**Product brief: hand-held bolt cutter**

**Who needs it and why**
- Fitters, fencers and site crews who cut bolts, rod, chain and mesh where there is no power.
- Their tool must live in the van, not on the roof rack.

**What it must cut**
- 8 mm bolts and rod up to strength class 5.8 (520 N/mm² minimum).
- 5 mm hard wire and chain up to 1,400 N/mm².

**Targets**
- One person, standing: no more than 400 N on each grip for any of these cuts.
- Mass: no more than 1.8 kg.
- Jaws open at least 10 mm at the tips.
- When shut, the exposed edges close to within 0.4 mm along their length, so that thin mesh wire parts.
- The edges must not take the blow when the stock snaps.
- At least 40 mm between the grips when shut, for knuckles.

**Fits into**
- The standard van drawer, 470 mm long inside, with the tool shut.

**Upkeep**
- At least 1 mm of wear at the tips can be taken up without dismantling.
- Worn jaws can be changed with ordinary spanners.

**Environment**
- Rain, mud and oily hands; stored damp.

**Volume**
- 20,000 a year.

**Open**
- Processes and suppliers.

# The design

**What the cut asks for**

Two opposed wedges need about 0.8 × area × strength to part a rod. For the 8 mm bolt that is 0.8 × 50.3 × 520 = 20.9 kN, and for the 5 mm wire 0.8 × 19.6 × 1,400 = 22 kN. Class 5.8 is a minimum, and bolts are often stronger than their class. I therefore size the parts for 650 N/mm² rod and 1,600 N/mm² wire, which come to 26 and 25 kN, and take 26 kN as the load.

The simplest tool is a pair of shears on one pivot. In a 470 mm drawer, with 35 mm of blade and the hand 55 mm from the end, the handle lever is 380 mm. An 8 mm bolt sits about 22 mm ahead of the pivot, so each hand would need 20.9 kN × 22 / 380 = 1,210 N, three times the target. I need a second lever.

**Two levers and a toggle**

Each handle pushes the tail of one jaw outward, and the handles share a centre pivot just behind the tails. As the grips close, this pivot moves toward the line between the tails, and the gain rises as the offset shrinks. The offset is 20 mm wide open and 6.9 mm shut. The tails stand 70 mm behind the jaw pivots, so 26 kN at the edges is 26 × 22 / 70 = 8.2 kN at each tail.

The two jaws could cross on one bolt, but each would then be halved to 4 mm where its bending moment is greatest. I keep both jaws 8 mm thick in one plane, on two bolts 32 mm apart, tied by a strap on each face. Each bolt carries 26 + 8.2 = 34 kN, in double shear.

The head, two jaws and two handles on five pins have 3 × 4 − 2 × 5 = 2 freedoms, one too many: one jaw could run ahead and the head would skew. One tooth on the right jaw, rocking between two on the left, makes them turn equally and oppositely.

**Taking up wear**

Shims mean dismantling. An eccentric tail bolt with 0.5 mm of throw would give 1 mm at the tips, but every cut would try to turn it with 8.2 kN × 0.5 mm = 4 N·m, held only by friction. Instead, each handle carries a link, riveted to it at the rear and bolted to the jaw at the front. A screw through the link's back bears on the handle and swings the front outward. The thrust runs along the screw, which doesn't turn it.

The screw stands 32 mm from the link rivet and the tail 54.5 mm, so the screw takes 8.2 × 54.5 / 32 = 14 kN. A second screw, M5, pulls the link back onto the first, so that it can move neither way.

**Pins and plates**

A strap bolt bends under 17 kN × 5.1 mm. At 9.95 mm diameter that is about 900 N/mm², which needs 42CrMo4 at class 12.9; an 8 mm pin would see about 1,700. The straps are 6 mm plates of the same steel, with an average of 17,000 / (19 × 6) = 150 N/mm² beside the holes.

The tail bolts have 7.9 mm shanks and bend at 8.2 / 2 kN × 4.1 mm, about 350 N/mm². They are hardened 23MnB4. Strap bolts, tail bolts and centre rivet all have a shoulder, so a nut or set head can be drawn tight without pinching what turns.

The link rivets are different. Play there would open the edges, so they swell to fill their 7 mm holes. They need a soft, ductile steel, and I use unhardened 23MnB4.

**Pieces and their processes**

At 20,000 tools a year, dies and moulds pay.

- **Jaws:** drop forged 42CrMo4, with 10° of draft and shallow panels. Both come from one forging, and the broached teeth are the only difference. They are hardened right through to 55 HRC, then ground. The edge has a 75° included angle.
- **Handles:** drop forged C45. A tube would need a welded end for the 15 mm pivot ear, the 8 mm link seat and the stop lug; a forging gives all three. The bar is ribbed round a 5 mm web to save mass. One forging turned over serves both sides: one ear is slit 6 mm wide, the other milled to a 5.8 mm tongue.
- **Links:** investment cast 42CrMo4, with 3.8 mm cheeks and a 7 mm back. A folded plate would give the set screw only the plate's own thickness of thread.
- **Straps:** blanked from strip, then drilled, reamed and ground to 6 mm.
- **Bolts, screws and rivets:** cold headed, with rolled threads.
- **Grips:** moulded nitrile rubber, which stands oil.
- **Bought:** M8 thin nuts, M6 nuts, M5 lock screws and washers.

Jaws, straps and strap bolts are phosphated, which holds oil. Handles and links are powder coated, with bores, running faces and tangs bare. The small bolts and screws are zinc plated.

**Order of assembly**

Press the strap bolts into the upper strap, slide the meshed jaws on, then add the lower strap, washers and nuts. Join the handles with the centre rivet. Rivet a link to each, and start the set and lock screws. Slide the jaw tails into the links and fit the tail bolts. Glue on the grips, set the edges, tighten the lock screws and cut a test rod.

**Check against the brief**

- **Capacity:** to be tested. The parts are sized for 26 kN at 22 mm from the jaw pivots, against the 22 kN asked. That covers the hard wire only up to 26 × 22 / 22 = 26 mm from the pivots, so it must be pushed well in and not cut at the tips.
- **400 N a grip:** missed on the 8 mm bolt, and on the 5 mm wire away from the straps. The bolt goes in as deep as 22 mm from the jaw pivots only with the handles wide open, where the offset is 20 mm: 20.9 × 22 / 70 × 20 / 291 gives 450 N before friction. A bolt of the 650 N/mm² I size for needs 26 kN, and so 560 N. Either bolt is cut with one grip on the floor and body weight on the other. The 5 mm wire, pushed back against the straps, takes 22 × 14.4 / 70 × 19.6 / 291, about 305 N, before friction; nearer the tips it takes more, and at 26 mm from the pivots 22 × 26 / 70 × 16.6 / 291, about 465 N, is a miss too. To be tested. More gain from the same handles would cost jaw opening, and the drawer stops me lengthening them. But leaning on a grip can pitch the user forward when the bolt snaps, so before release the handles must be made to extend in use, to a lever of at least 291 × 560 × 1.2 / 400 = 489 mm with a fifth allowed for friction, and still shut to fit the drawer. Test cuts must show whether a fifth is enough. The slide, and a lock that can't slip under the hand, have still to be worked out. The model doesn't have them: its handles are of fixed length.
- **Drawer:** met, 459 mm shut in 470 mm.
- **Mass:** met as drawn, about 1.6 kg. The extending handles may add no more than 0.2 kg.
- **Tip opening:** met, 12.4 mm, where the two links meet.
- **Edges shut:** met, from nearly touching at the tips to 0.12 mm at the strap. I estimate 0.25 mm with all play taken up.
- **Blow at the snap:** lugs on the handles meet as the tips do, before the toggle reaches its centre. This depends on the edges being set properly, and is to be tested. As drawn, the tips are then only 0.01 mm apart, less than the play in the pins, so the gap to set them to, within the 0.4 mm, must first be worked out.
- **Knuckles:** met, 48 mm at the closest place.
- **Wear:** met. One turn of both set screws moves each tail 1.7 mm and closes the tips by 1.7 mm.
- **Jaw change:** met. The lower strap and the tail bolts come off with spanners.
- **Weather and oil:** finishes and rubber are chosen for it; to be tested.
- **Volume:** the processes suit 20,000 a year.

**Weak spots I accept**

- The edges are 55 HRC, where I would like 58 or more. This steel quenches to about 57 at most, and one hardening serves the whole jaw. The 1,600 N/mm² wire is the limit of these edges, and a jaw this hard forgives less prying.
- The jaws' 0.15 mm of side play is what the bolt's shoulder leaves after two strap thicknesses. Strip varies by more than that, so the straps are ground to thickness. The play still hangs on the length of the headed shoulder.
- With a slack lock screw, a link rivet comes close to its yield. This one stays open: the user must be told to tighten the lock screw to 4 N·m, with fresh thread lock, after each setting, and the rivet's margin without it has to be worked out before release.
- Headed pins at the ends of their tolerances may have more play than the 0.1 mm I draw.

design.py (build123d, millimetres) builds the pieces and their assembly, and ends with product, the parts list, where each made piece names the folder of its shop programs. Its other words: bodies: what moves as one, the first standing still; joins: how the copies of a body hold; joints: a tree, each at 0 in the pose drawn; after: joints that move first; holds_by: the pair that keeps a setting, or hand, or load; stops: copies that meet at the end of a range; loops: pins that close a linkage; couples: gears, screws, belts and cables; order: each copy with the way it comes from, and how far; show: about six seconds of the product at work; stands: false if it is held, hung or bolted down; set: formed after fitting; comes_out: pulls right out; yearly: how many are made in a year; spec: the ratings, loads, sizes and flows of such a product.

FILE: design.py
"""Compound-lever bolt cutter, 460 mm: centre-cut jaws, forged handles, screw-set links."""
from functools import cache
from math import acos, asin, atan2, cos, degrees, hypot, radians, sin, sqrt, tan

from build123d import *


# Head. A jaw lies about its strap bolt, and an outline is a list of corners (x, y, radius).
JAW_X, JAW_T, JAW_DRAFT = 16, 8, 10  # each strap bolt stands JAW_X from the centre line
JAW_TIP, JAW_BACK, JAW_EYE = -35.5, 12, 8
JAW_OUTLINE = [(-17, JAW_TIP, 2), (-3.5, JAW_TIP, 10), (JAW_BACK, -19.5, 44), (JAW_BACK, 70, 0), (-2.5, 70, 0),
               (-11.5, 10.5, 18), (-19, 4.5, 2), (-19, -8, 3), (-17, -11, 3)]
ARM_PANEL = [(-5.5, 19, 1.5), (8.5, 19, 1.5), (7.5, 57.5, 1.5), (0.5, 57.5, 1.5)]
NOSE_PANEL = [(-4, -15.5, 1), (-4, -30, 1), (2.5, -22.5, 15), (5.5, -15.5, 1)]
PANEL_DEPTH, POCKET_SLOPE = 1, 30
EDGE_GAP, EDGE_ANGLE, EDGE_ROOT = 0.2, 75, -11  # the tips meet as the handles' lugs do
EDGE_X = EDGE_GAP / 2 - JAW_X
BEVEL_R = 5  # the bevels run out behind EDGE_ROOT
# Timing teeth: the right jaw's one rocks between the left jaw's two, and wide scoops lead into the blades
LEFT_FLANK, RIGHT_FLANK = [(-18.5, 2.4, 1), (-14.6, 1.2, 1.4)], [(-13.9, 1.5, 1.4), (-16, 1.6, 2), (-16.9, 1, 0.5)]
LEFT_TEETH = [(-9, -8, 5), *[(x, -y, r) for x, y, r in LEFT_FLANK], *LEFT_FLANK[::-1], (-13, 6, 6)]
RIGHT_TEETH = [(-11.5, -9, 8), *[(x, -y, r) for x, y, r in RIGHT_FLANK], *RIGHT_FLANK[::-1], (-12.5, 7, 12)]
TEETH_CLEAR, TEETH_TURN = [(-13, 13, 0), (-23, 13, 0), (-23, -21, 0)], -4.5  # the broach's back, and its angle
STRAP_T, STRAP_W, STRAP_L, STRAP_FRONT, STRAP_R, STRAP_EDGE = 6, 29, 53.5, 46.5, 1.5, 0.4
SIDE_PLAY = 0.15  # of the jaws between the straps
STRAP_Z = (JAW_T + SIDE_PLAY) / 2

# Arms. Handle and link lie about the centre rivet, with y along the grip and x outward.
CENTRE_Y, SPLAY, SHUT = 77.5, 2.5, 3  # the handles close SHUT degrees more before their lugs meet
TAIL, HINGE, SET_Y, LOCK_Y = (21, -6.5), (19.5, 48), 16, 34.5  # tail bolt, link rivet, set screw, lock screw
DRAFT, EDGE_R, STOCK = 7, 1.5, 1
EAR_R, EAR_T, EAR_BLEND = 10.5, 15, 25
HANDLE_OUTLINE = [(-3, 3, 0), (10, 0, 0), (12.2, 15, 60), (12.2, 57, 9), (29.5, 57, 3), (38, 172, 400),
                  (39.5, 211, 50), (42, 228, 60), (39.5, 338, 4), (26.5, 338, 4), (24, 228, 60), (28, 208, 50),
                  (25, 178, 400), (10, 78, 1000), (4, 32, 100)]
HANDLE_SIDE = [(-15, 0, 0), (345, 0, 0), (345, 5, 0), (230, 6, 200), (208, 5, 200), (95, 6, 2000),
               (20, EAR_T / 2, 600), (-15, EAR_T / 2, 0)]  # (y, z, radius)
GROOVE = [(14, 42, 1), (22, 42, 1), (32.5, 172, 400), (34.5, 208, 0.8), (32.5, 208, 0.8), (30.5, 178, 400)]
WEB_T = 5
SEAT_T, SEAT_X = 8, 22.5  # the flat inside the link
BALL_X, BALL_R, SPOT_X, SPOT_D = 20.5, 3, 19.5, 9  # the set screw's ball point fills a socket in a spot face
SEAT_OUTLINE = [(5.5, -4, 2), (SPOT_X + STOCK, 9, 3), (SEAT_X, 28, 20), (SEAT_X, 40.5, 5), (28.5, 45, 3), (29.2, 58.3, 1),
                (11, 58.3, 10), (6, 30, 3)]  # its slanted front braces the ear
SEAT_FACE = (11.5, 58, 9)  # inner corner of the seat's milled faces
LUG, LUG_T, LUG_BLEND = [(0, 81.5, 2.5), (14, 76, 2.5), (17, 98, 2.5), (0, 92.5, 2.5)], 4.5, 2
TONGUE_T, FORK_W, SHOULDER, SHOULDER_ANGLE = 5.8, 6, 11, 25
LINK_R, LINK_T, LINK_NECK, LINK_EDGE, CHANNEL, CHANNEL_R = 9, 16, 14.5, 2, 8.4, 0.8
BACK_X, BACK_T, BACK_FROM, BACK_TO, BACK_RISE, BACK_R, LINK_END_R = 31, 7, 8, 40.5, 5, 60, 9.5  # it rises at BACK_RISE degrees

# Grips. A row is (y, width, height, fullness): 2 is an ellipse, 6 nearly square.
GRIP_AT, GRIP_END_R = (33, 236), 10.5
GRIP_ROWS = [(0, 22, 16.5, 4.5), (11, 26.5, 22, 3.8), (20, 25.5, 22, 3), (28, 24, 22, 2.6), (36, 23.5, 22, 2.3),
             (44, 23, 22, 2.2), (60, 23.5, 23, 2), (78, 26, 26, 2), (87, 27.5, 27.5, 2), (96, 28, 28, 2), (111, 27, 27, 2)]
GRIP_RINGS, RING_R, RING_DEPTH = GRIP_ROWS[2:6] + GRIP_ROWS[7:10], 2, 0.6
GRIP_PANEL, GRIP_PANEL_Y, GRIP_PANEL_Z = (37, 8), 53, 10
GRIP_BORE = [(0, 17, 11.5, 2), (103, 12.5, 9.5, 2)]  # (y, width, height, radius), tight on the tang

# Pins. Their holes have the round sizes, and the play comes off the shanks.
# Each working pivot has a shoulder, so that its nut or set head is drawn tight without pinching what turns on it.
STRAP_D, TAIL_D, CENTRE_D, PLAY, STRAP_PLAY = 10, 8, 10, 0.1, 0.05
HINGE_D, CENTRE_END_D = 7, 8  # rivet shanks swell to fill their holes when they are set
STRAP_HEAD, HINGE_HEAD = (11.5, 2.4, 1.5), (9, 3, 2.4)  # (diameter, height, edge radius)
CENTRE_HEAD, TAIL_HEAD, TAIL_THREAD, TAIL_BOLT_L = (12.5, 3), (10, 3), 6, 23
END_PLAY = 0.2  # of a pivot in its fork
STRAP_SHANK, TAIL_SHANK, CENTRE_SHANK = 2 * (STRAP_Z + STRAP_T), LINK_T + END_PLAY, (EAR_T + FORK_W) / 2 + END_PLAY
RELIEF_D, RELIEF_TO = 4.7, TAIL_SHANK + 1.2  # lets the tail nut run up to the shoulder
STUD_D, STUD_FROM, STRAP_BOLT_L = 8, STRAP_SHANK + 1.5, 27  # the strap bolt's threaded end
STRAP_WASHER, STRAP_NUT = (16, 8.4, 1.6), (13, 4)  # the washer spans the bore and the thread's run-out
NECK_D = 10.1  # ribbed neck, pressed through the upper strap
SET_D, SET_L, SET_PLAIN, LOCK_D, WASHER = 7, 17, 1.5, 5, (15, 5.3, 1.2)
LOCK_L, LOCK_HOLE, LOCK_TAP, LOCK_DRILL = 16, 6, 10, 12  # a blind thread, with room for the tap's lead under the screw
SET_HEAD, LOCK_HEAD, TAIL_NUT = (10, 4), (8, 3.5), (10, 5.2)  # for spanners of 10 and 8
PITCH, POINT, LEAD = {5: 0.8, 6: 1, 7: 1, 8: 1.25}, 0.6, 0.2  # chamfers of a tip and of a shoulder
BALL_H = BALL_R - sqrt(BALL_R ** 2 - (SET_D / 2 - POINT) ** 2)

MID = STRAP_BOLT_L - STRAP_Z - STRAP_T  # height of the middle plane
LEFT, RIGHT = Location((0, 0, MID), (0, 180, 0)), Location((0, 0, MID))  # the left side is the right one turned over
ARM = Location((0, CENTRE_Y, 0), (0, 0, -SPLAY))
ARMS = (LEFT * ARM, RIGHT * ARM)
JAW_TAIL = (Pos(-JAW_X, 0) * ARM * Pos(*TAIL)).position
FAR, UPRIGHT = 80, (Align.CENTER, Align.CENTER, Align.MIN)


def outline(corners):
    with BuildSketch() as sketch:
        with BuildLine():
            FilletPolyline([c[:2] for c in corners], radius=[c[2] for c in corners], close=True)
        make_face()
    return sketch.sketch


def drafted(sketch, height, angle):
    with BuildPart() as block:
        extrude(sketch, height, dir=(0, 0, 1))
        draft(block.faces().filter_by(Axis.Z, reverse=True), Plane.XY, angle)
    return block.part


def pocket(corners, floor, radius):
    """A hollow that the die sinks into a forging."""
    with BuildPart() as hollow:
        with Locations((0, 0, floor)):
            add(drafted(outline(corners), EAR_T / 2 - floor, -POCKET_SLOPE))
        fillet(hollow.edges().group_by(Axis.Z)[0], radius)
    return hollow.part


@cache
def jaw_forging(stock=0):
    """Both jaws come from one forging, with stock on its faces and bevels."""
    half = radians(EDGE_ANGLE / 2)
    with BuildSketch() as plan:
        add(outline(JAW_OUTLINE))
        with Locations(JAW_TAIL):
            Circle(JAW_EYE)
        fillet(plan.vertices().filter_by_position(Axis.Y, JAW_TAIL.Y - JAW_EYE, JAW_TAIL.Y - 1), JAW_EYE)
    with BuildPart() as jaw:
        add(drafted(plan.sketch, JAW_T / 2 + stock, JAW_DRAFT))
        with BuildSketch(Plane((EDGE_X, 0, 0), (0, 1, 0), (cos(half), 0, sin(half)))), Locations((EDGE_ROOT + BEVEL_R, stock)):
            RectangleRounded(FAR, FAR, BEVEL_R, align=(Align.MAX, Align.MIN))
        extrude(amount=2 * JAW_T, both=True, mode=Mode.SUBTRACT)
        for panel in (ARM_PANEL, NOSE_PANEL):
            add(pocket(panel, JAW_T / 2 - PANEL_DEPTH, PANEL_DEPTH), mode=Mode.SUBTRACT)
        mirror(about=Plane.XY)
    return jaw.part


def teeth_relief(teeth):
    """What the broach cuts away round a jaw's teeth."""
    return Rot(0, 0, TEETH_TURN) * outline(teeth + TEETH_CLEAR)


def toothed_jaw(teeth):
    with BuildPart() as jaw:
        add(jaw_forging())
        extrude(teeth_relief(teeth), JAW_T, both=True, mode=Mode.SUBTRACT)
        Hole(STRAP_D / 2, JAW_T)
        with Locations(JAW_TAIL):
            Hole(TAIL_D / 2, JAW_T)
    return jaw.part


def make_left_jaw():
    return toothed_jaw(LEFT_TEETH)


def make_right_jaw():
    return toothed_jaw(RIGHT_TEETH)


def make_strap():
    with BuildPart() as strap:
        with BuildSketch() as plan:
            with BuildLine():
                end = ThreePointArc((STRAP_FRONT / 2, -STRAP_W / 2), (STRAP_L / 2, 0), (STRAP_FRONT / 2, STRAP_W / 2))
                Line((0, -STRAP_W / 2), end @ 0)
                Line((0, STRAP_W / 2), end @ 1)
                mirror(about=Plane.YZ)
            make_face()
            fillet([v for v in plan.vertices() if abs(v.X) > JAW_X], STRAP_R)
        extrude(amount=STRAP_T)
        fillet(strap.edges().group_by(Axis.Z)[-1], STRAP_EDGE)
        with GridLocations(2 * JAW_X, 0, 2, 1):
            Hole(STRAP_D / 2)
    return strap.part


@cache
def handle_forging():
    """Both handles come from one forging: ear, ribbed shank, tang, stop lug and link seat."""
    with BuildSketch() as plan:
        add(outline(HANDLE_OUTLINE))
        Circle(EAR_R)
        fillet([v for v in plan.vertices() if v.Y > 1 and hypot(v.X, v.Y) < EAR_R + 0.01], EAR_BLEND)
    with BuildPart() as lug:
        add(drafted(outline(LUG), LUG_T / 2, DRAFT))
        fillet(lug.edges().group_by(Axis.Z)[-1], EDGE_R)
    with BuildPart() as handle:
        add(drafted(plan.sketch, EAR_T / 2 + 1, DRAFT))
        with BuildSketch(Plane.YZ):
            add(outline(HANDLE_SIDE))
        extrude(amount=FAR, both=True, mode=Mode.INTERSECT)
        add(pocket(GROOVE, WEB_T / 2, EDGE_R), mode=Mode.SUBTRACT)
        top = [e for f in handle.faces() if f.normal_at().Z > 0.99 and f.center().Z > SEAT_T / 2 for e in f.edges()]
        fillet([e for e in top if top.count(e) == 1], EDGE_R)
        add(lug.part, rotation=(0, 0, SPLAY - SHUT / 2))
        fillet([e for e in handle.edges(Select.NEW) if e.center().Z > 0.01], LUG_BLEND)
        add(drafted(outline(SEAT_OUTLINE), SEAT_T / 2 + STOCK, DRAFT))
        mirror(about=Plane.XY)
    return handle.part


@cache
def seated_handle():
    with BuildPart() as handle:
        add(handle_forging())
        for side in (1, -1):
            with BuildSketch(Plane.XY.offset(side * SEAT_T / 2)), Locations(SEAT_FACE[:2]):
                RectangleRounded(FAR, FAR, SEAT_FACE[2], align=(Align.MIN, Align.MAX))
            extrude(amount=side * EAR_T, mode=Mode.SUBTRACT)
        with Locations(HINGE):
            Hole(HINGE_D / 2, EAR_T)
        with Locations(Plane.YZ.offset(SEAT_X) * Pos(LOCK_Y, 0)):
            Hole(LOCK_D / 2, LOCK_TAP)
            Hole((LOCK_D - PITCH[LOCK_D]) / 2, LOCK_DRILL)
        with Locations(Plane.YZ.offset(SEAT_X) * Pos(SET_Y, 0)):
            Hole(SPOT_D / 2, SEAT_X - SPOT_X)
        with Locations((BALL_X, SET_Y)):
            Sphere(BALL_R, mode=Mode.SUBTRACT)
    return handle.part


def ear_layer(low, high):
    """A layer of the ear, as far as the slanted shoulder."""
    with BuildPart() as layer:
        with BuildSketch(Plane.XY.offset(low).rotated((0, 0, SHOULDER_ANGLE))), Locations((SHOULDER, 0)):
            Rectangle(FAR, FAR, align=(Align.MAX, Align.CENTER))
        extrude(amount=high - low)
    return layer.part


def make_fork_handle():
    with BuildPart() as handle:
        add(seated_handle())
        add(ear_layer(-FORK_W / 2, FORK_W / 2), mode=Mode.SUBTRACT)
        with Locations(Plane.YX.offset(EAR_T / 2)):
            CounterBoreHole(CENTRE_END_D / 2, CENTRE_D / 2, EAR_T / 2, 2 * EAR_T)
    return handle.part


def make_tongue_handle():
    with BuildPart() as handle:
        add(seated_handle())
        add([ear_layer(TONGUE_T / 2, EAR_T), ear_layer(-EAR_T, -TONGUE_T / 2)], mode=Mode.SUBTRACT)
        Hole(CENTRE_D / 2, EAR_T)
    return handle.part


def link_channel():
    """The room between the cheeks: open at both forks, and shut by the back between them."""
    with BuildPart() as channel:
        with BuildSketch():
            with Locations((TAIL[0], (TAIL[1] + HINGE[1]) / 2)):
                Rectangle(3 * LINK_R, FAR)
            with Locations((BACK_X - BACK_T, BACK_FROM)):
                RectangleRounded(FAR, BACK_TO - BACK_FROM, EDGE_R, align=Align.MIN, mode=Mode.SUBTRACT)
        extrude(amount=CHANNEL / 2, both=True)
        fillet(channel.edges().filter_by(Plane.XY), CHANNEL_R)
    return channel.part


def link_casting():
    foot = Vector(TAIL) + Vector(LINK_R, 0).rotate(Axis.Z, -BACK_RISE)
    knee = foot.Y + (BACK_X - foot.X) / tan(radians(BACK_RISE))
    with BuildPart() as link:
        with BuildSketch() as plan:
            add(outline([(foot.X, foot.Y, 0), (BACK_X, knee, BACK_R), (BACK_X, HINGE[1], 0),
                         (BACK_X - 2 * LINK_END_R, HINGE[1], 0), (LINK_NECK, TAIL[1], 0)]))
            for place, r in ((TAIL, LINK_R), ((BACK_X - LINK_END_R, HINGE[1]), LINK_END_R)):
                with Locations(place):
                    Circle(r)
            fillet([v for v in plan.vertices() if v.X < TAIL[0] and TAIL[1] + 1 < v.Y < BACK_FROM], LINK_R)
        extrude(amount=LINK_T / 2, both=True)
        fillet(link.edges().filter_by(Plane.XY), LINK_EDGE)
        add(link_channel(), mode=Mode.SUBTRACT)
    return link.part


def make_link():
    with BuildPart() as link:
        add(link_casting())
        for place, d in ((TAIL, TAIL_D), (HINGE, HINGE_D)):
            with Locations(place):
                Hole(d / 2)
        for y, d in ((SET_Y, SET_D), (LOCK_Y, LOCK_HOLE)):
            with Locations(Plane.YZ.offset(BACK_X) * Pos(y, 0)):
                Hole(d / 2, BACK_T + 1)
    return link.part


def girth(width, height, fullness):
    """Points round a section of the grip."""
    ways = [Vector(1, 0).rotate(Axis.Z, angle) for angle in range(0, 360, 15)]
    return [w / (abs(2 * w.X / width) ** fullness + abs(2 * w.Y / height) ** fullness) ** (1 / fullness) for w in ways]


def grip_body():
    with BuildPart() as grip:
        for rows in (GRIP_ROWS[:2], GRIP_ROWS[1:]):  # the squared mouth, then waist and bulb
            for y, *section in rows:
                with BuildSketch(Plane.XZ.offset(-y)):
                    with BuildLine():
                        points = girth(*section)
                        add(Edge.make_spline(points, periodic=True, parameters=list(range(len(points) + 1))))
                    make_face()
            loft()
        fillet(grip.edges().group_by(Axis.Y)[-1], GRIP_END_R)
        for y, *section in GRIP_RINGS:
            with Locations(Plane.XZ.offset(-y)):
                Torus(max(p.length for p in girth(*section)) + RING_R - RING_DEPTH, RING_R, rotation=(0, 0, 20), mode=Mode.SUBTRACT)
        for side in (1, -1):
            with BuildSketch(Plane.XY.offset(side * GRIP_PANEL_Z)), Locations((0, GRIP_PANEL_Y)):
                SlotOverall(*GRIP_PANEL, rotation=90)
            extrude(amount=side * FAR, mode=Mode.SUBTRACT)
    return grip.part


def grip_bore():
    with BuildPart() as bore:
        for y, *section in GRIP_BORE:
            with BuildSketch(Plane.XZ.offset(-y)):
                RectangleRounded(*section)
        loft()
    return bore.part


def make_grip():
    with BuildPart() as grip:
        add(grip_body())
        add(grip_bore(), mode=Mode.SUBTRACT)
    return grip.part


def shank(*steps):
    """Cylinders of (diameter, depth of their lower end, chamfer there), one under the other from z = 0."""
    with BuildPart() as rod:
        for (d, end, lead), (_, start, _) in zip(steps, ((0, 0, 0), *steps)):
            with Locations((0, 0, -end)):
                Cylinder(d / 2, end - start, align=UPRIGHT)
            if lead:
                chamfer(rod.edges().sort_by(Axis.Z)[0], lead)
    return rod.part


def pan(d, height, radius):
    with BuildPart() as head:
        Cylinder(d / 2, height, align=UPRIGHT)
        fillet(head.edges().sort_by(Axis.Z)[-1], radius)
    return head.part


def dome(d, height):
    with BuildPart() as head:
        with BuildSketch(Plane.XZ):
            with BuildLine():
                TangentArc((0, height), (d / 2, 0), tangent=(1, 0))
                Polyline((d / 2, 0), (0, 0), (0, height))
            make_face()
        revolve()
    return head.part


def cheese(flats, height):
    """The chamfered round from which a hexagon is trimmed."""
    with BuildPart() as head:
        Cylinder(0.6 * flats, height, align=UPRIGHT)
        chamfer(head.edges().filter_by(GeomType.CIRCLE), 0.11 * flats)
    return head.part


def hexagon(flats, height):
    with BuildPart() as head:
        add(cheese(flats, height))
        with BuildSketch():
            RegularPolygon(flats / 2, 6, major_radius=False)
        extrude(amount=height, mode=Mode.INTERSECT)
    return head.part


def bolt(head, *steps):
    with BuildPart() as piece:
        add([head, shank(*steps)])
    return piece.part


def rivet(head, *steps):
    with BuildPart() as piece:
        add(bolt(head, *steps))
        mirror(head, about=Plane.XY.offset(-steps[-1][1] / 2))  # the set head
    return piece.part


def ring(d, bore, thickness):
    with BuildPart() as piece:
        Cylinder(d / 2, thickness, align=UPRIGHT)
        Hole(bore / 2)
    return piece.part


def nut(d, flats, height):
    with BuildPart() as piece:
        add(hexagon(flats, height))
        Hole(d / 2)
    return piece.part


def make_strap_bolt():
    return bolt(pan(*STRAP_HEAD), (NECK_D, STRAP_T, 0), (STRAP_D - STRAP_PLAY, STRAP_SHANK, LEAD), (STUD_D, STRAP_BOLT_L, POINT))


def make_tail_bolt():
    return bolt(hexagon(*TAIL_HEAD), (TAIL_D - PLAY, TAIL_SHANK, LEAD), (RELIEF_D, RELIEF_TO, 0), (TAIL_THREAD, TAIL_BOLT_L, POINT))


def make_centre_rivet():
    return rivet(dome(*CENTRE_HEAD), (CENTRE_D - PLAY, CENTRE_SHANK, LEAD), (CENTRE_END_D, EAR_T + END_PLAY, 0))


def make_link_rivet():
    """It has no play, so that it takes the cutting load before the lock screw does. Only the screws turn the link on it."""
    return rivet(pan(*HINGE_HEAD), (HINGE_D, LINK_T, 0))


def make_set_screw():
    with BuildPart() as screw:
        add(bolt(hexagon(*SET_HEAD), (SET_D, SET_L - BALL_H, POINT)))
        with Locations(screw.faces().sort_by(Axis.Z)[0]):
            add(dome(SET_D - 2 * POINT, BALL_H))
    return screw.part


def make_lock_screw():
    return bolt(hexagon(*LOCK_HEAD), (LOCK_D, LOCK_L, POINT))


def make_washer():
    return ring(*WASHER)


def make_strap_washer():
    return ring(*STRAP_WASHER)


def make_tail_nut():
    return nut(TAIL_THREAD, *TAIL_NUT)


def make_strap_nut():
    return nut(STUD_D, *STRAP_NUT)


def at(n, x, y):
    """A point of the left (1) or right (2) arm."""
    return (ARMS[n - 1] * Pos(x, y)).position


def way(n, x, y):
    return at(n, x, y) - at(n, 0, 0)


def rock(opening):
    """How far each jaw turns when the handles open by this angle."""
    tail_x = Vector(*TAIL).rotate(Axis.Z, -SPLAY - opening / 2).X - JAW_X
    return degrees(asin(JAW_TAIL.X / JAW_TAIL.length) - asin(tail_x / JAW_TAIL.length))

if __name__ == "__main__":
    strap, link, grip, washer = make_strap(), make_link(), make_grip(), make_washer()
    strap_bolt, strap_nut, tail_bolt, tail_nut = make_strap_bolt(), make_strap_nut(), make_tail_bolt(), make_tail_nut()
    strap_washer, link_rivet, set_screw, lock_screw = make_strap_washer(), make_link_rivet(), make_set_screw(), make_lock_screw()
    outward, inverted = Rot(0, 90, 0), Rot(0, 180, 0)
    assembly = Compound(children=[
        *[side * Pos(0, 0, STRAP_Z) * strap for side in (RIGHT, LEFT)],  # Strap
        *[RIGHT * Pos(x, 0, STRAP_Z + STRAP_T) * strap_bolt for x in (-JAW_X, JAW_X)],  # Strap bolt
        *[LEFT * Pos(x, 0, STRAP_Z + STRAP_T) * strap_washer for x in (JAW_X, -JAW_X)],  # Strap washer
        *[LEFT * Pos(x, 0, STRAP_Z + STRAP_T + STRAP_WASHER[2]) * Rot(0, 0, 30) * strap_nut for x in (JAW_X, -JAW_X)],  # Strap nut
        LEFT * Pos(JAW_X, 0) * make_left_jaw(),  # Left jaw-1
        RIGHT * Pos(JAW_X, 0) * make_right_jaw(),  # Right jaw-1
        LEFT * ARM * make_fork_handle(),  # Fork handle-1
        RIGHT * ARM * make_tongue_handle(),  # Tongue handle-1
        RIGHT * ARM * Pos(0, 0, EAR_T / 2 + END_PLAY) * make_centre_rivet(),  # Centre rivet-1
        *[arm * link for arm in ARMS],  # Link
        *[arm * Pos(*HINGE, LINK_T / 2) * link_rivet for arm in ARMS],  # Link rivet
        *[arm * Pos(*TAIL, -LINK_T / 2) * inverted * tail_bolt for arm in ARMS],  # Tail bolt
        *[arm * Pos(*TAIL, LINK_T / 2 + END_PLAY) * Rot(0, 0, 30) * tail_nut for arm in ARMS],  # Tail nut
        *[arm * Pos(BALL_X - BALL_R + SET_L, SET_Y) * outward * set_screw for arm in ARMS],  # Set screw
        *[arm * Pos(BACK_X, LOCK_Y) * outward * washer for arm in ARMS],  # Washer
        *[arm * Pos(BACK_X + WASHER[2], LOCK_Y) * outward * lock_screw for arm in ARMS],  # Lock screw
        *[arm * Pos(*GRIP_AT) * grip for arm in ARMS],  # Grip
    ])

UP, DOWN, SIDES = [0, 0, 1], [0, 0, -1], ((1, "left"), (2, "right"))
OPEN = 2 * (degrees(acos(LINK_R / hypot(*TAIL)) + atan2(TAIL[1], TAIL[0])) - SPLAY)  # the links' eyes meet

SET_RANGE, SLACK = [-180, 360], 360  # degrees of a set screw, and of the lock screw that frees it
LOCK_OUT = 360 * ((SEAT_X + LOCK_L - BACK_X - WASHER[2]) / PITCH[LOCK_D] + 0.5)  # degrees to take a lock screw out
CUT, CUT_Y = 26000, -22  # newtons on 5 mm rod of 1600 MPa or 8 mm of 650 MPa, as deep as that enters the open jaws
BLUE, GREY, ZINC = "#1c4a9c paint", "#5c5440 phosphated steel", "#a08e68 zinc steel"
product = {
    "name": "Bolt cutter, 460 mm",
    "yearly": 20000,
    "pieces": {
        "Left jaw": {"folder": "left_jaw", "material": "alloy steel 42CrMo4", "finish": GREY},
        "Right jaw": {"folder": "right_jaw", "material": "alloy steel 42CrMo4", "finish": GREY},
        "Strap": {"folder": "strap", "material": "alloy steel 42CrMo4", "finish": GREY},
        "Strap bolt": {"folder": "strap_bolt", "material": "alloy steel 42CrMo4", "finish": GREY, "threads": [
            {"male": True, "d": STUD_D, "pitch": PITCH[STUD_D], "from": [0, 0, -STUD_FROM], "to": [0, 0, -STRAP_BOLT_L]}]},
        "Tail bolt": {"folder": "tail_bolt", "material": "bolt steel 23MnB4", "finish": ZINC, "threads": [
            {"male": True, "d": TAIL_THREAD, "pitch": PITCH[TAIL_THREAD], "from": [0, 0, -RELIEF_TO], "to": [0, 0, -TAIL_BOLT_L]}]},
        "Set screw": {"folder": "set_screw", "material": "bolt steel 23MnB4", "finish": ZINC, "threads": [
            {"male": True, "d": SET_D, "pitch": PITCH[SET_D], "from": [0, 0, -SET_PLAIN], "to": [0, 0, BALL_H - SET_L]}]},
        "Fork handle": {"folder": "fork_handle", "material": "steel C45", "finish": BLUE},
        "Tongue handle": {"folder": "tongue_handle", "material": "steel C45", "finish": BLUE},
        "Link": {"folder": "link", "material": "alloy steel 42CrMo4", "finish": BLUE},
        "Centre rivet": {"folder": "centre_rivet", "material": "bolt steel 23MnB4", "finish": BLUE, "set": True},
        "Link rivet": {"folder": "link_rivet", "material": "bolt steel 23MnB4", "finish": ZINC, "set": True},
        "Grip": {"folder": "grip", "material": "rubber NBR", "finish": "#2b271e rubber"},
        "Strap washer": {"bought": f"ISO7089 M{STUD_D} 300 HV", "finish": ZINC},
        "Strap nut": {"bought": f"ISO4035 M{STUD_D}", "finish": ZINC},  # 10 N m on the shoulder, with thread lock
        "Tail nut": {"bought": f"ISO4032 M{TAIL_THREAD}", "finish": ZINC},  # 6 N m on the shoulder, with thread lock
        "Lock screw": {"bought": f"ISO4017 M{LOCK_D}x{LOCK_L} 10.9", "finish": ZINC},  # 4 N m, with thread lock
        "Washer": {"bought": f"large washer DIN 9021 M{LOCK_D}, hardened 300 HV", "material": "steel", "finish": ZINC, "grams": 1.5},
    },
    "bodies": {
        "head": ["Strap-1", "Strap-2"],
        "left jaw": ["Left jaw-1"],
        "right jaw": ["Right jaw-1"],
        "left handle": ["Fork handle-1", "Centre rivet-1", "Grip-1"],
        "right handle": ["Tongue handle-1", "Grip-2"],
        **{f"{side} link": [f"{piece}-{n}" for piece in ("Link", "Link rivet", "Tail bolt", "Tail nut")] for n, side in SIDES},
        **{f"{side} set screw": [f"Set screw-{n}"] for n, side in SIDES},
        **{f"{side} lock screw": [f"Lock screw-{n}", f"Washer-{n}"] for n, side in SIDES},
    },
    "joins": [["Strap bolt-1", "Strap-1", "press"], ["Strap bolt-2", "Strap-1", "press"],
              ["Centre rivet-1", "Fork handle-1", "stake"], ["Link rivet-1", "Link-1", "stake"], ["Link rivet-2", "Link-2", "stake"],
              ["Grip-1", "Fork handle-1", "glue"], ["Grip-2", "Tongue handle-1", "glue"]],  # stretched on as well
    "joints": [
        {"name": "open", "type": "hinge", "on": "left handle", "moves": "right handle", "at": at(1, 0, 0), "axis": DOWN,
         "range": [-SHUT, OPEN], "holds_by": "hand"},
        {"name": "left jaw", "type": "hinge", "on": "head", "moves": "left jaw", "at": [-JAW_X, 0, MID], "axis": DOWN,
         "range": [rock(-SHUT), rock(OPEN)]},
        {"name": "right jaw", "type": "hinge", "on": "head", "moves": "right jaw", "at": [JAW_X, 0, MID], "axis": DOWN,
         "range": [-rock(OPEN), -rock(-SHUT)]},
        {"name": "left tail", "type": "hinge", "on": "left jaw", "moves": "left link", "at": at(1, *TAIL), "axis": UP},
        # Each set screw turns on its ball point and jacks its link about the link rivet, once the lock screw is slack.
        # The gap is set with the lugs touching, but only worn edges leave room for the whole range: the jaws open first
        {"name": "left set", "type": "screw", "on": "left link", "moves": "left set screw", "at": at(1, BACK_X, SET_Y),
         "axis": way(1, -1, 0), "pitch": PITCH[SET_D], "range": SET_RANGE, "after": {"open": 30, "left lock": SLACK}},
        {"name": "left tip", "type": "ball", "on": "left set screw", "moves": "left handle", "at": at(1, BALL_X, SET_Y), "axis": way(1, 1, 0)},
        {"name": "right tip", "type": "ball", "on": "right handle", "moves": "right set screw", "at": at(2, BALL_X, SET_Y), "axis": way(2, 1, 0)},
        {"name": "right set", "type": "screw", "on": "right set screw", "moves": "right link", "at": at(2, BACK_X, SET_Y),
         "axis": way(2, 1, 0), "pitch": PITCH[SET_D], "range": SET_RANGE, "after": {"open": 30, "right lock": SLACK}},
        *[{"name": f"{side} lock", "type": "screw", "on": f"{side} handle", "moves": f"{side} lock screw", "at": at(n, SEAT_X, LOCK_Y),
           "axis": way(n, 1, 0), "pitch": PITCH[LOCK_D], "range": [0, LOCK_OUT], "comes_out": True} for n, side in SIDES],
    ],
    "loops": [{"between": ["right link", "right jaw"], "at": at(2, *TAIL), "axis": UP},
              *[{"between": [f"{side} handle", f"{side} link"], "at": at(n, *HINGE), "axis": UP} for n, side in SIDES]],
    "couples": [{"follows": "right jaw", "drive": "left jaw", "ratio": -1, "between": ["Right jaw-1", "Left jaw-1"]}],
    "stops": [{"joint": "open", "at": -SHUT, "between": ["Fork handle-1", "Tongue handle-1"]},
              {"joint": "open", "at": OPEN, "between": ["Link-1", "Link-2"]},
              *[{"joint": f"{side} lock", "at": 0, "between": [f"Washer-{n}", f"Link-{n}"]} for n, side in SIDES]],
    "order": [
        {"put": ["Strap-1"]},
        {"put": ["Strap bolt-1", "Strap bolt-2"], "from": UP, "travel": 35},
        {"put": ["Left jaw-1"], "from": DOWN, "travel": 30},
        {"put": ["Right jaw-1"], "from": DOWN, "travel": 30},
        {"put": ["Strap-2"], "from": DOWN, "travel": 20},
        {"put": ["Strap washer-1", "Strap washer-2"], "from": DOWN, "travel": 15},
        {"put": ["Strap nut-1", "Strap nut-2"], "from": DOWN, "travel": 15},
        {"group": "arms", "steps": [
            {"put": ["Fork handle-1"]},
            {"put": ["Tongue handle-1"], "from": [1, 0, 0], "travel": 30},
            {"put": ["Centre rivet-1"], "from": UP, "travel": 30},
            *[step for n, top in ((1, DOWN), (2, UP)) for step in (
                {"put": [f"Link-{n}"], "from": way(n, 1, 0), "travel": 30},
                {"put": [f"Link rivet-{n}"], "from": top, "travel": 30},
                *[{"put": [f"{piece}-{n}"], "from": way(n, 1, 0), "travel": 20} for piece in ("Set screw", "Washer", "Lock screw")])]]},
        {"put": ["@arms"], "from": [0, 1, 0], "travel": 30},
        {"put": ["Tail bolt-1"], "from": UP, "travel": 30},
        {"put": ["Tail nut-1"], "from": DOWN, "travel": 12},
        {"put": ["Tail bolt-2"], "from": DOWN, "travel": 30},
        {"put": ["Tail nut-2"], "from": UP, "travel": 12},
        *[{"put": [f"Grip-{n}"], "from": way(n, 0, 1), "travel": 110} for n, _ in SIDES],
    ],
    "show": [{"move": {"open": OPEN}, "seconds": 1.5}, {"move": {"open": -SHUT}, "seconds": 2},
             {"move": {"open": 75}, "seconds": 1}, {"move": {"open": 0}, "seconds": 1.5}],
    "stands": False,
    "spec": {"size": [460, None, None], "grams": 1600,
             # Each arm swings one handle through half of the opening, and drives one jaw.
             "work": [{"drive": "open", "by": "arm", "out": f"{side} jaw", "travel": 9.5, "newtons": -CUT * CUT_Y} for _, side in SIDES],
             "loads": [{"joint": "open", "newtons": 620},  # on each grip: 8 mm rod harder than mild steel is cut with one handle on the floor
                       {"on": "Left jaw-1", "newtons": CUT, "way": [-1, 0, 0], "at": [-EDGE_GAP / 2, CUT_Y, MID]},
                       {"on": "Right jaw-1", "newtons": CUT, "way": [1, 0, 0], "at": [EDGE_GAP / 2, CUT_Y, MID]}]},
}
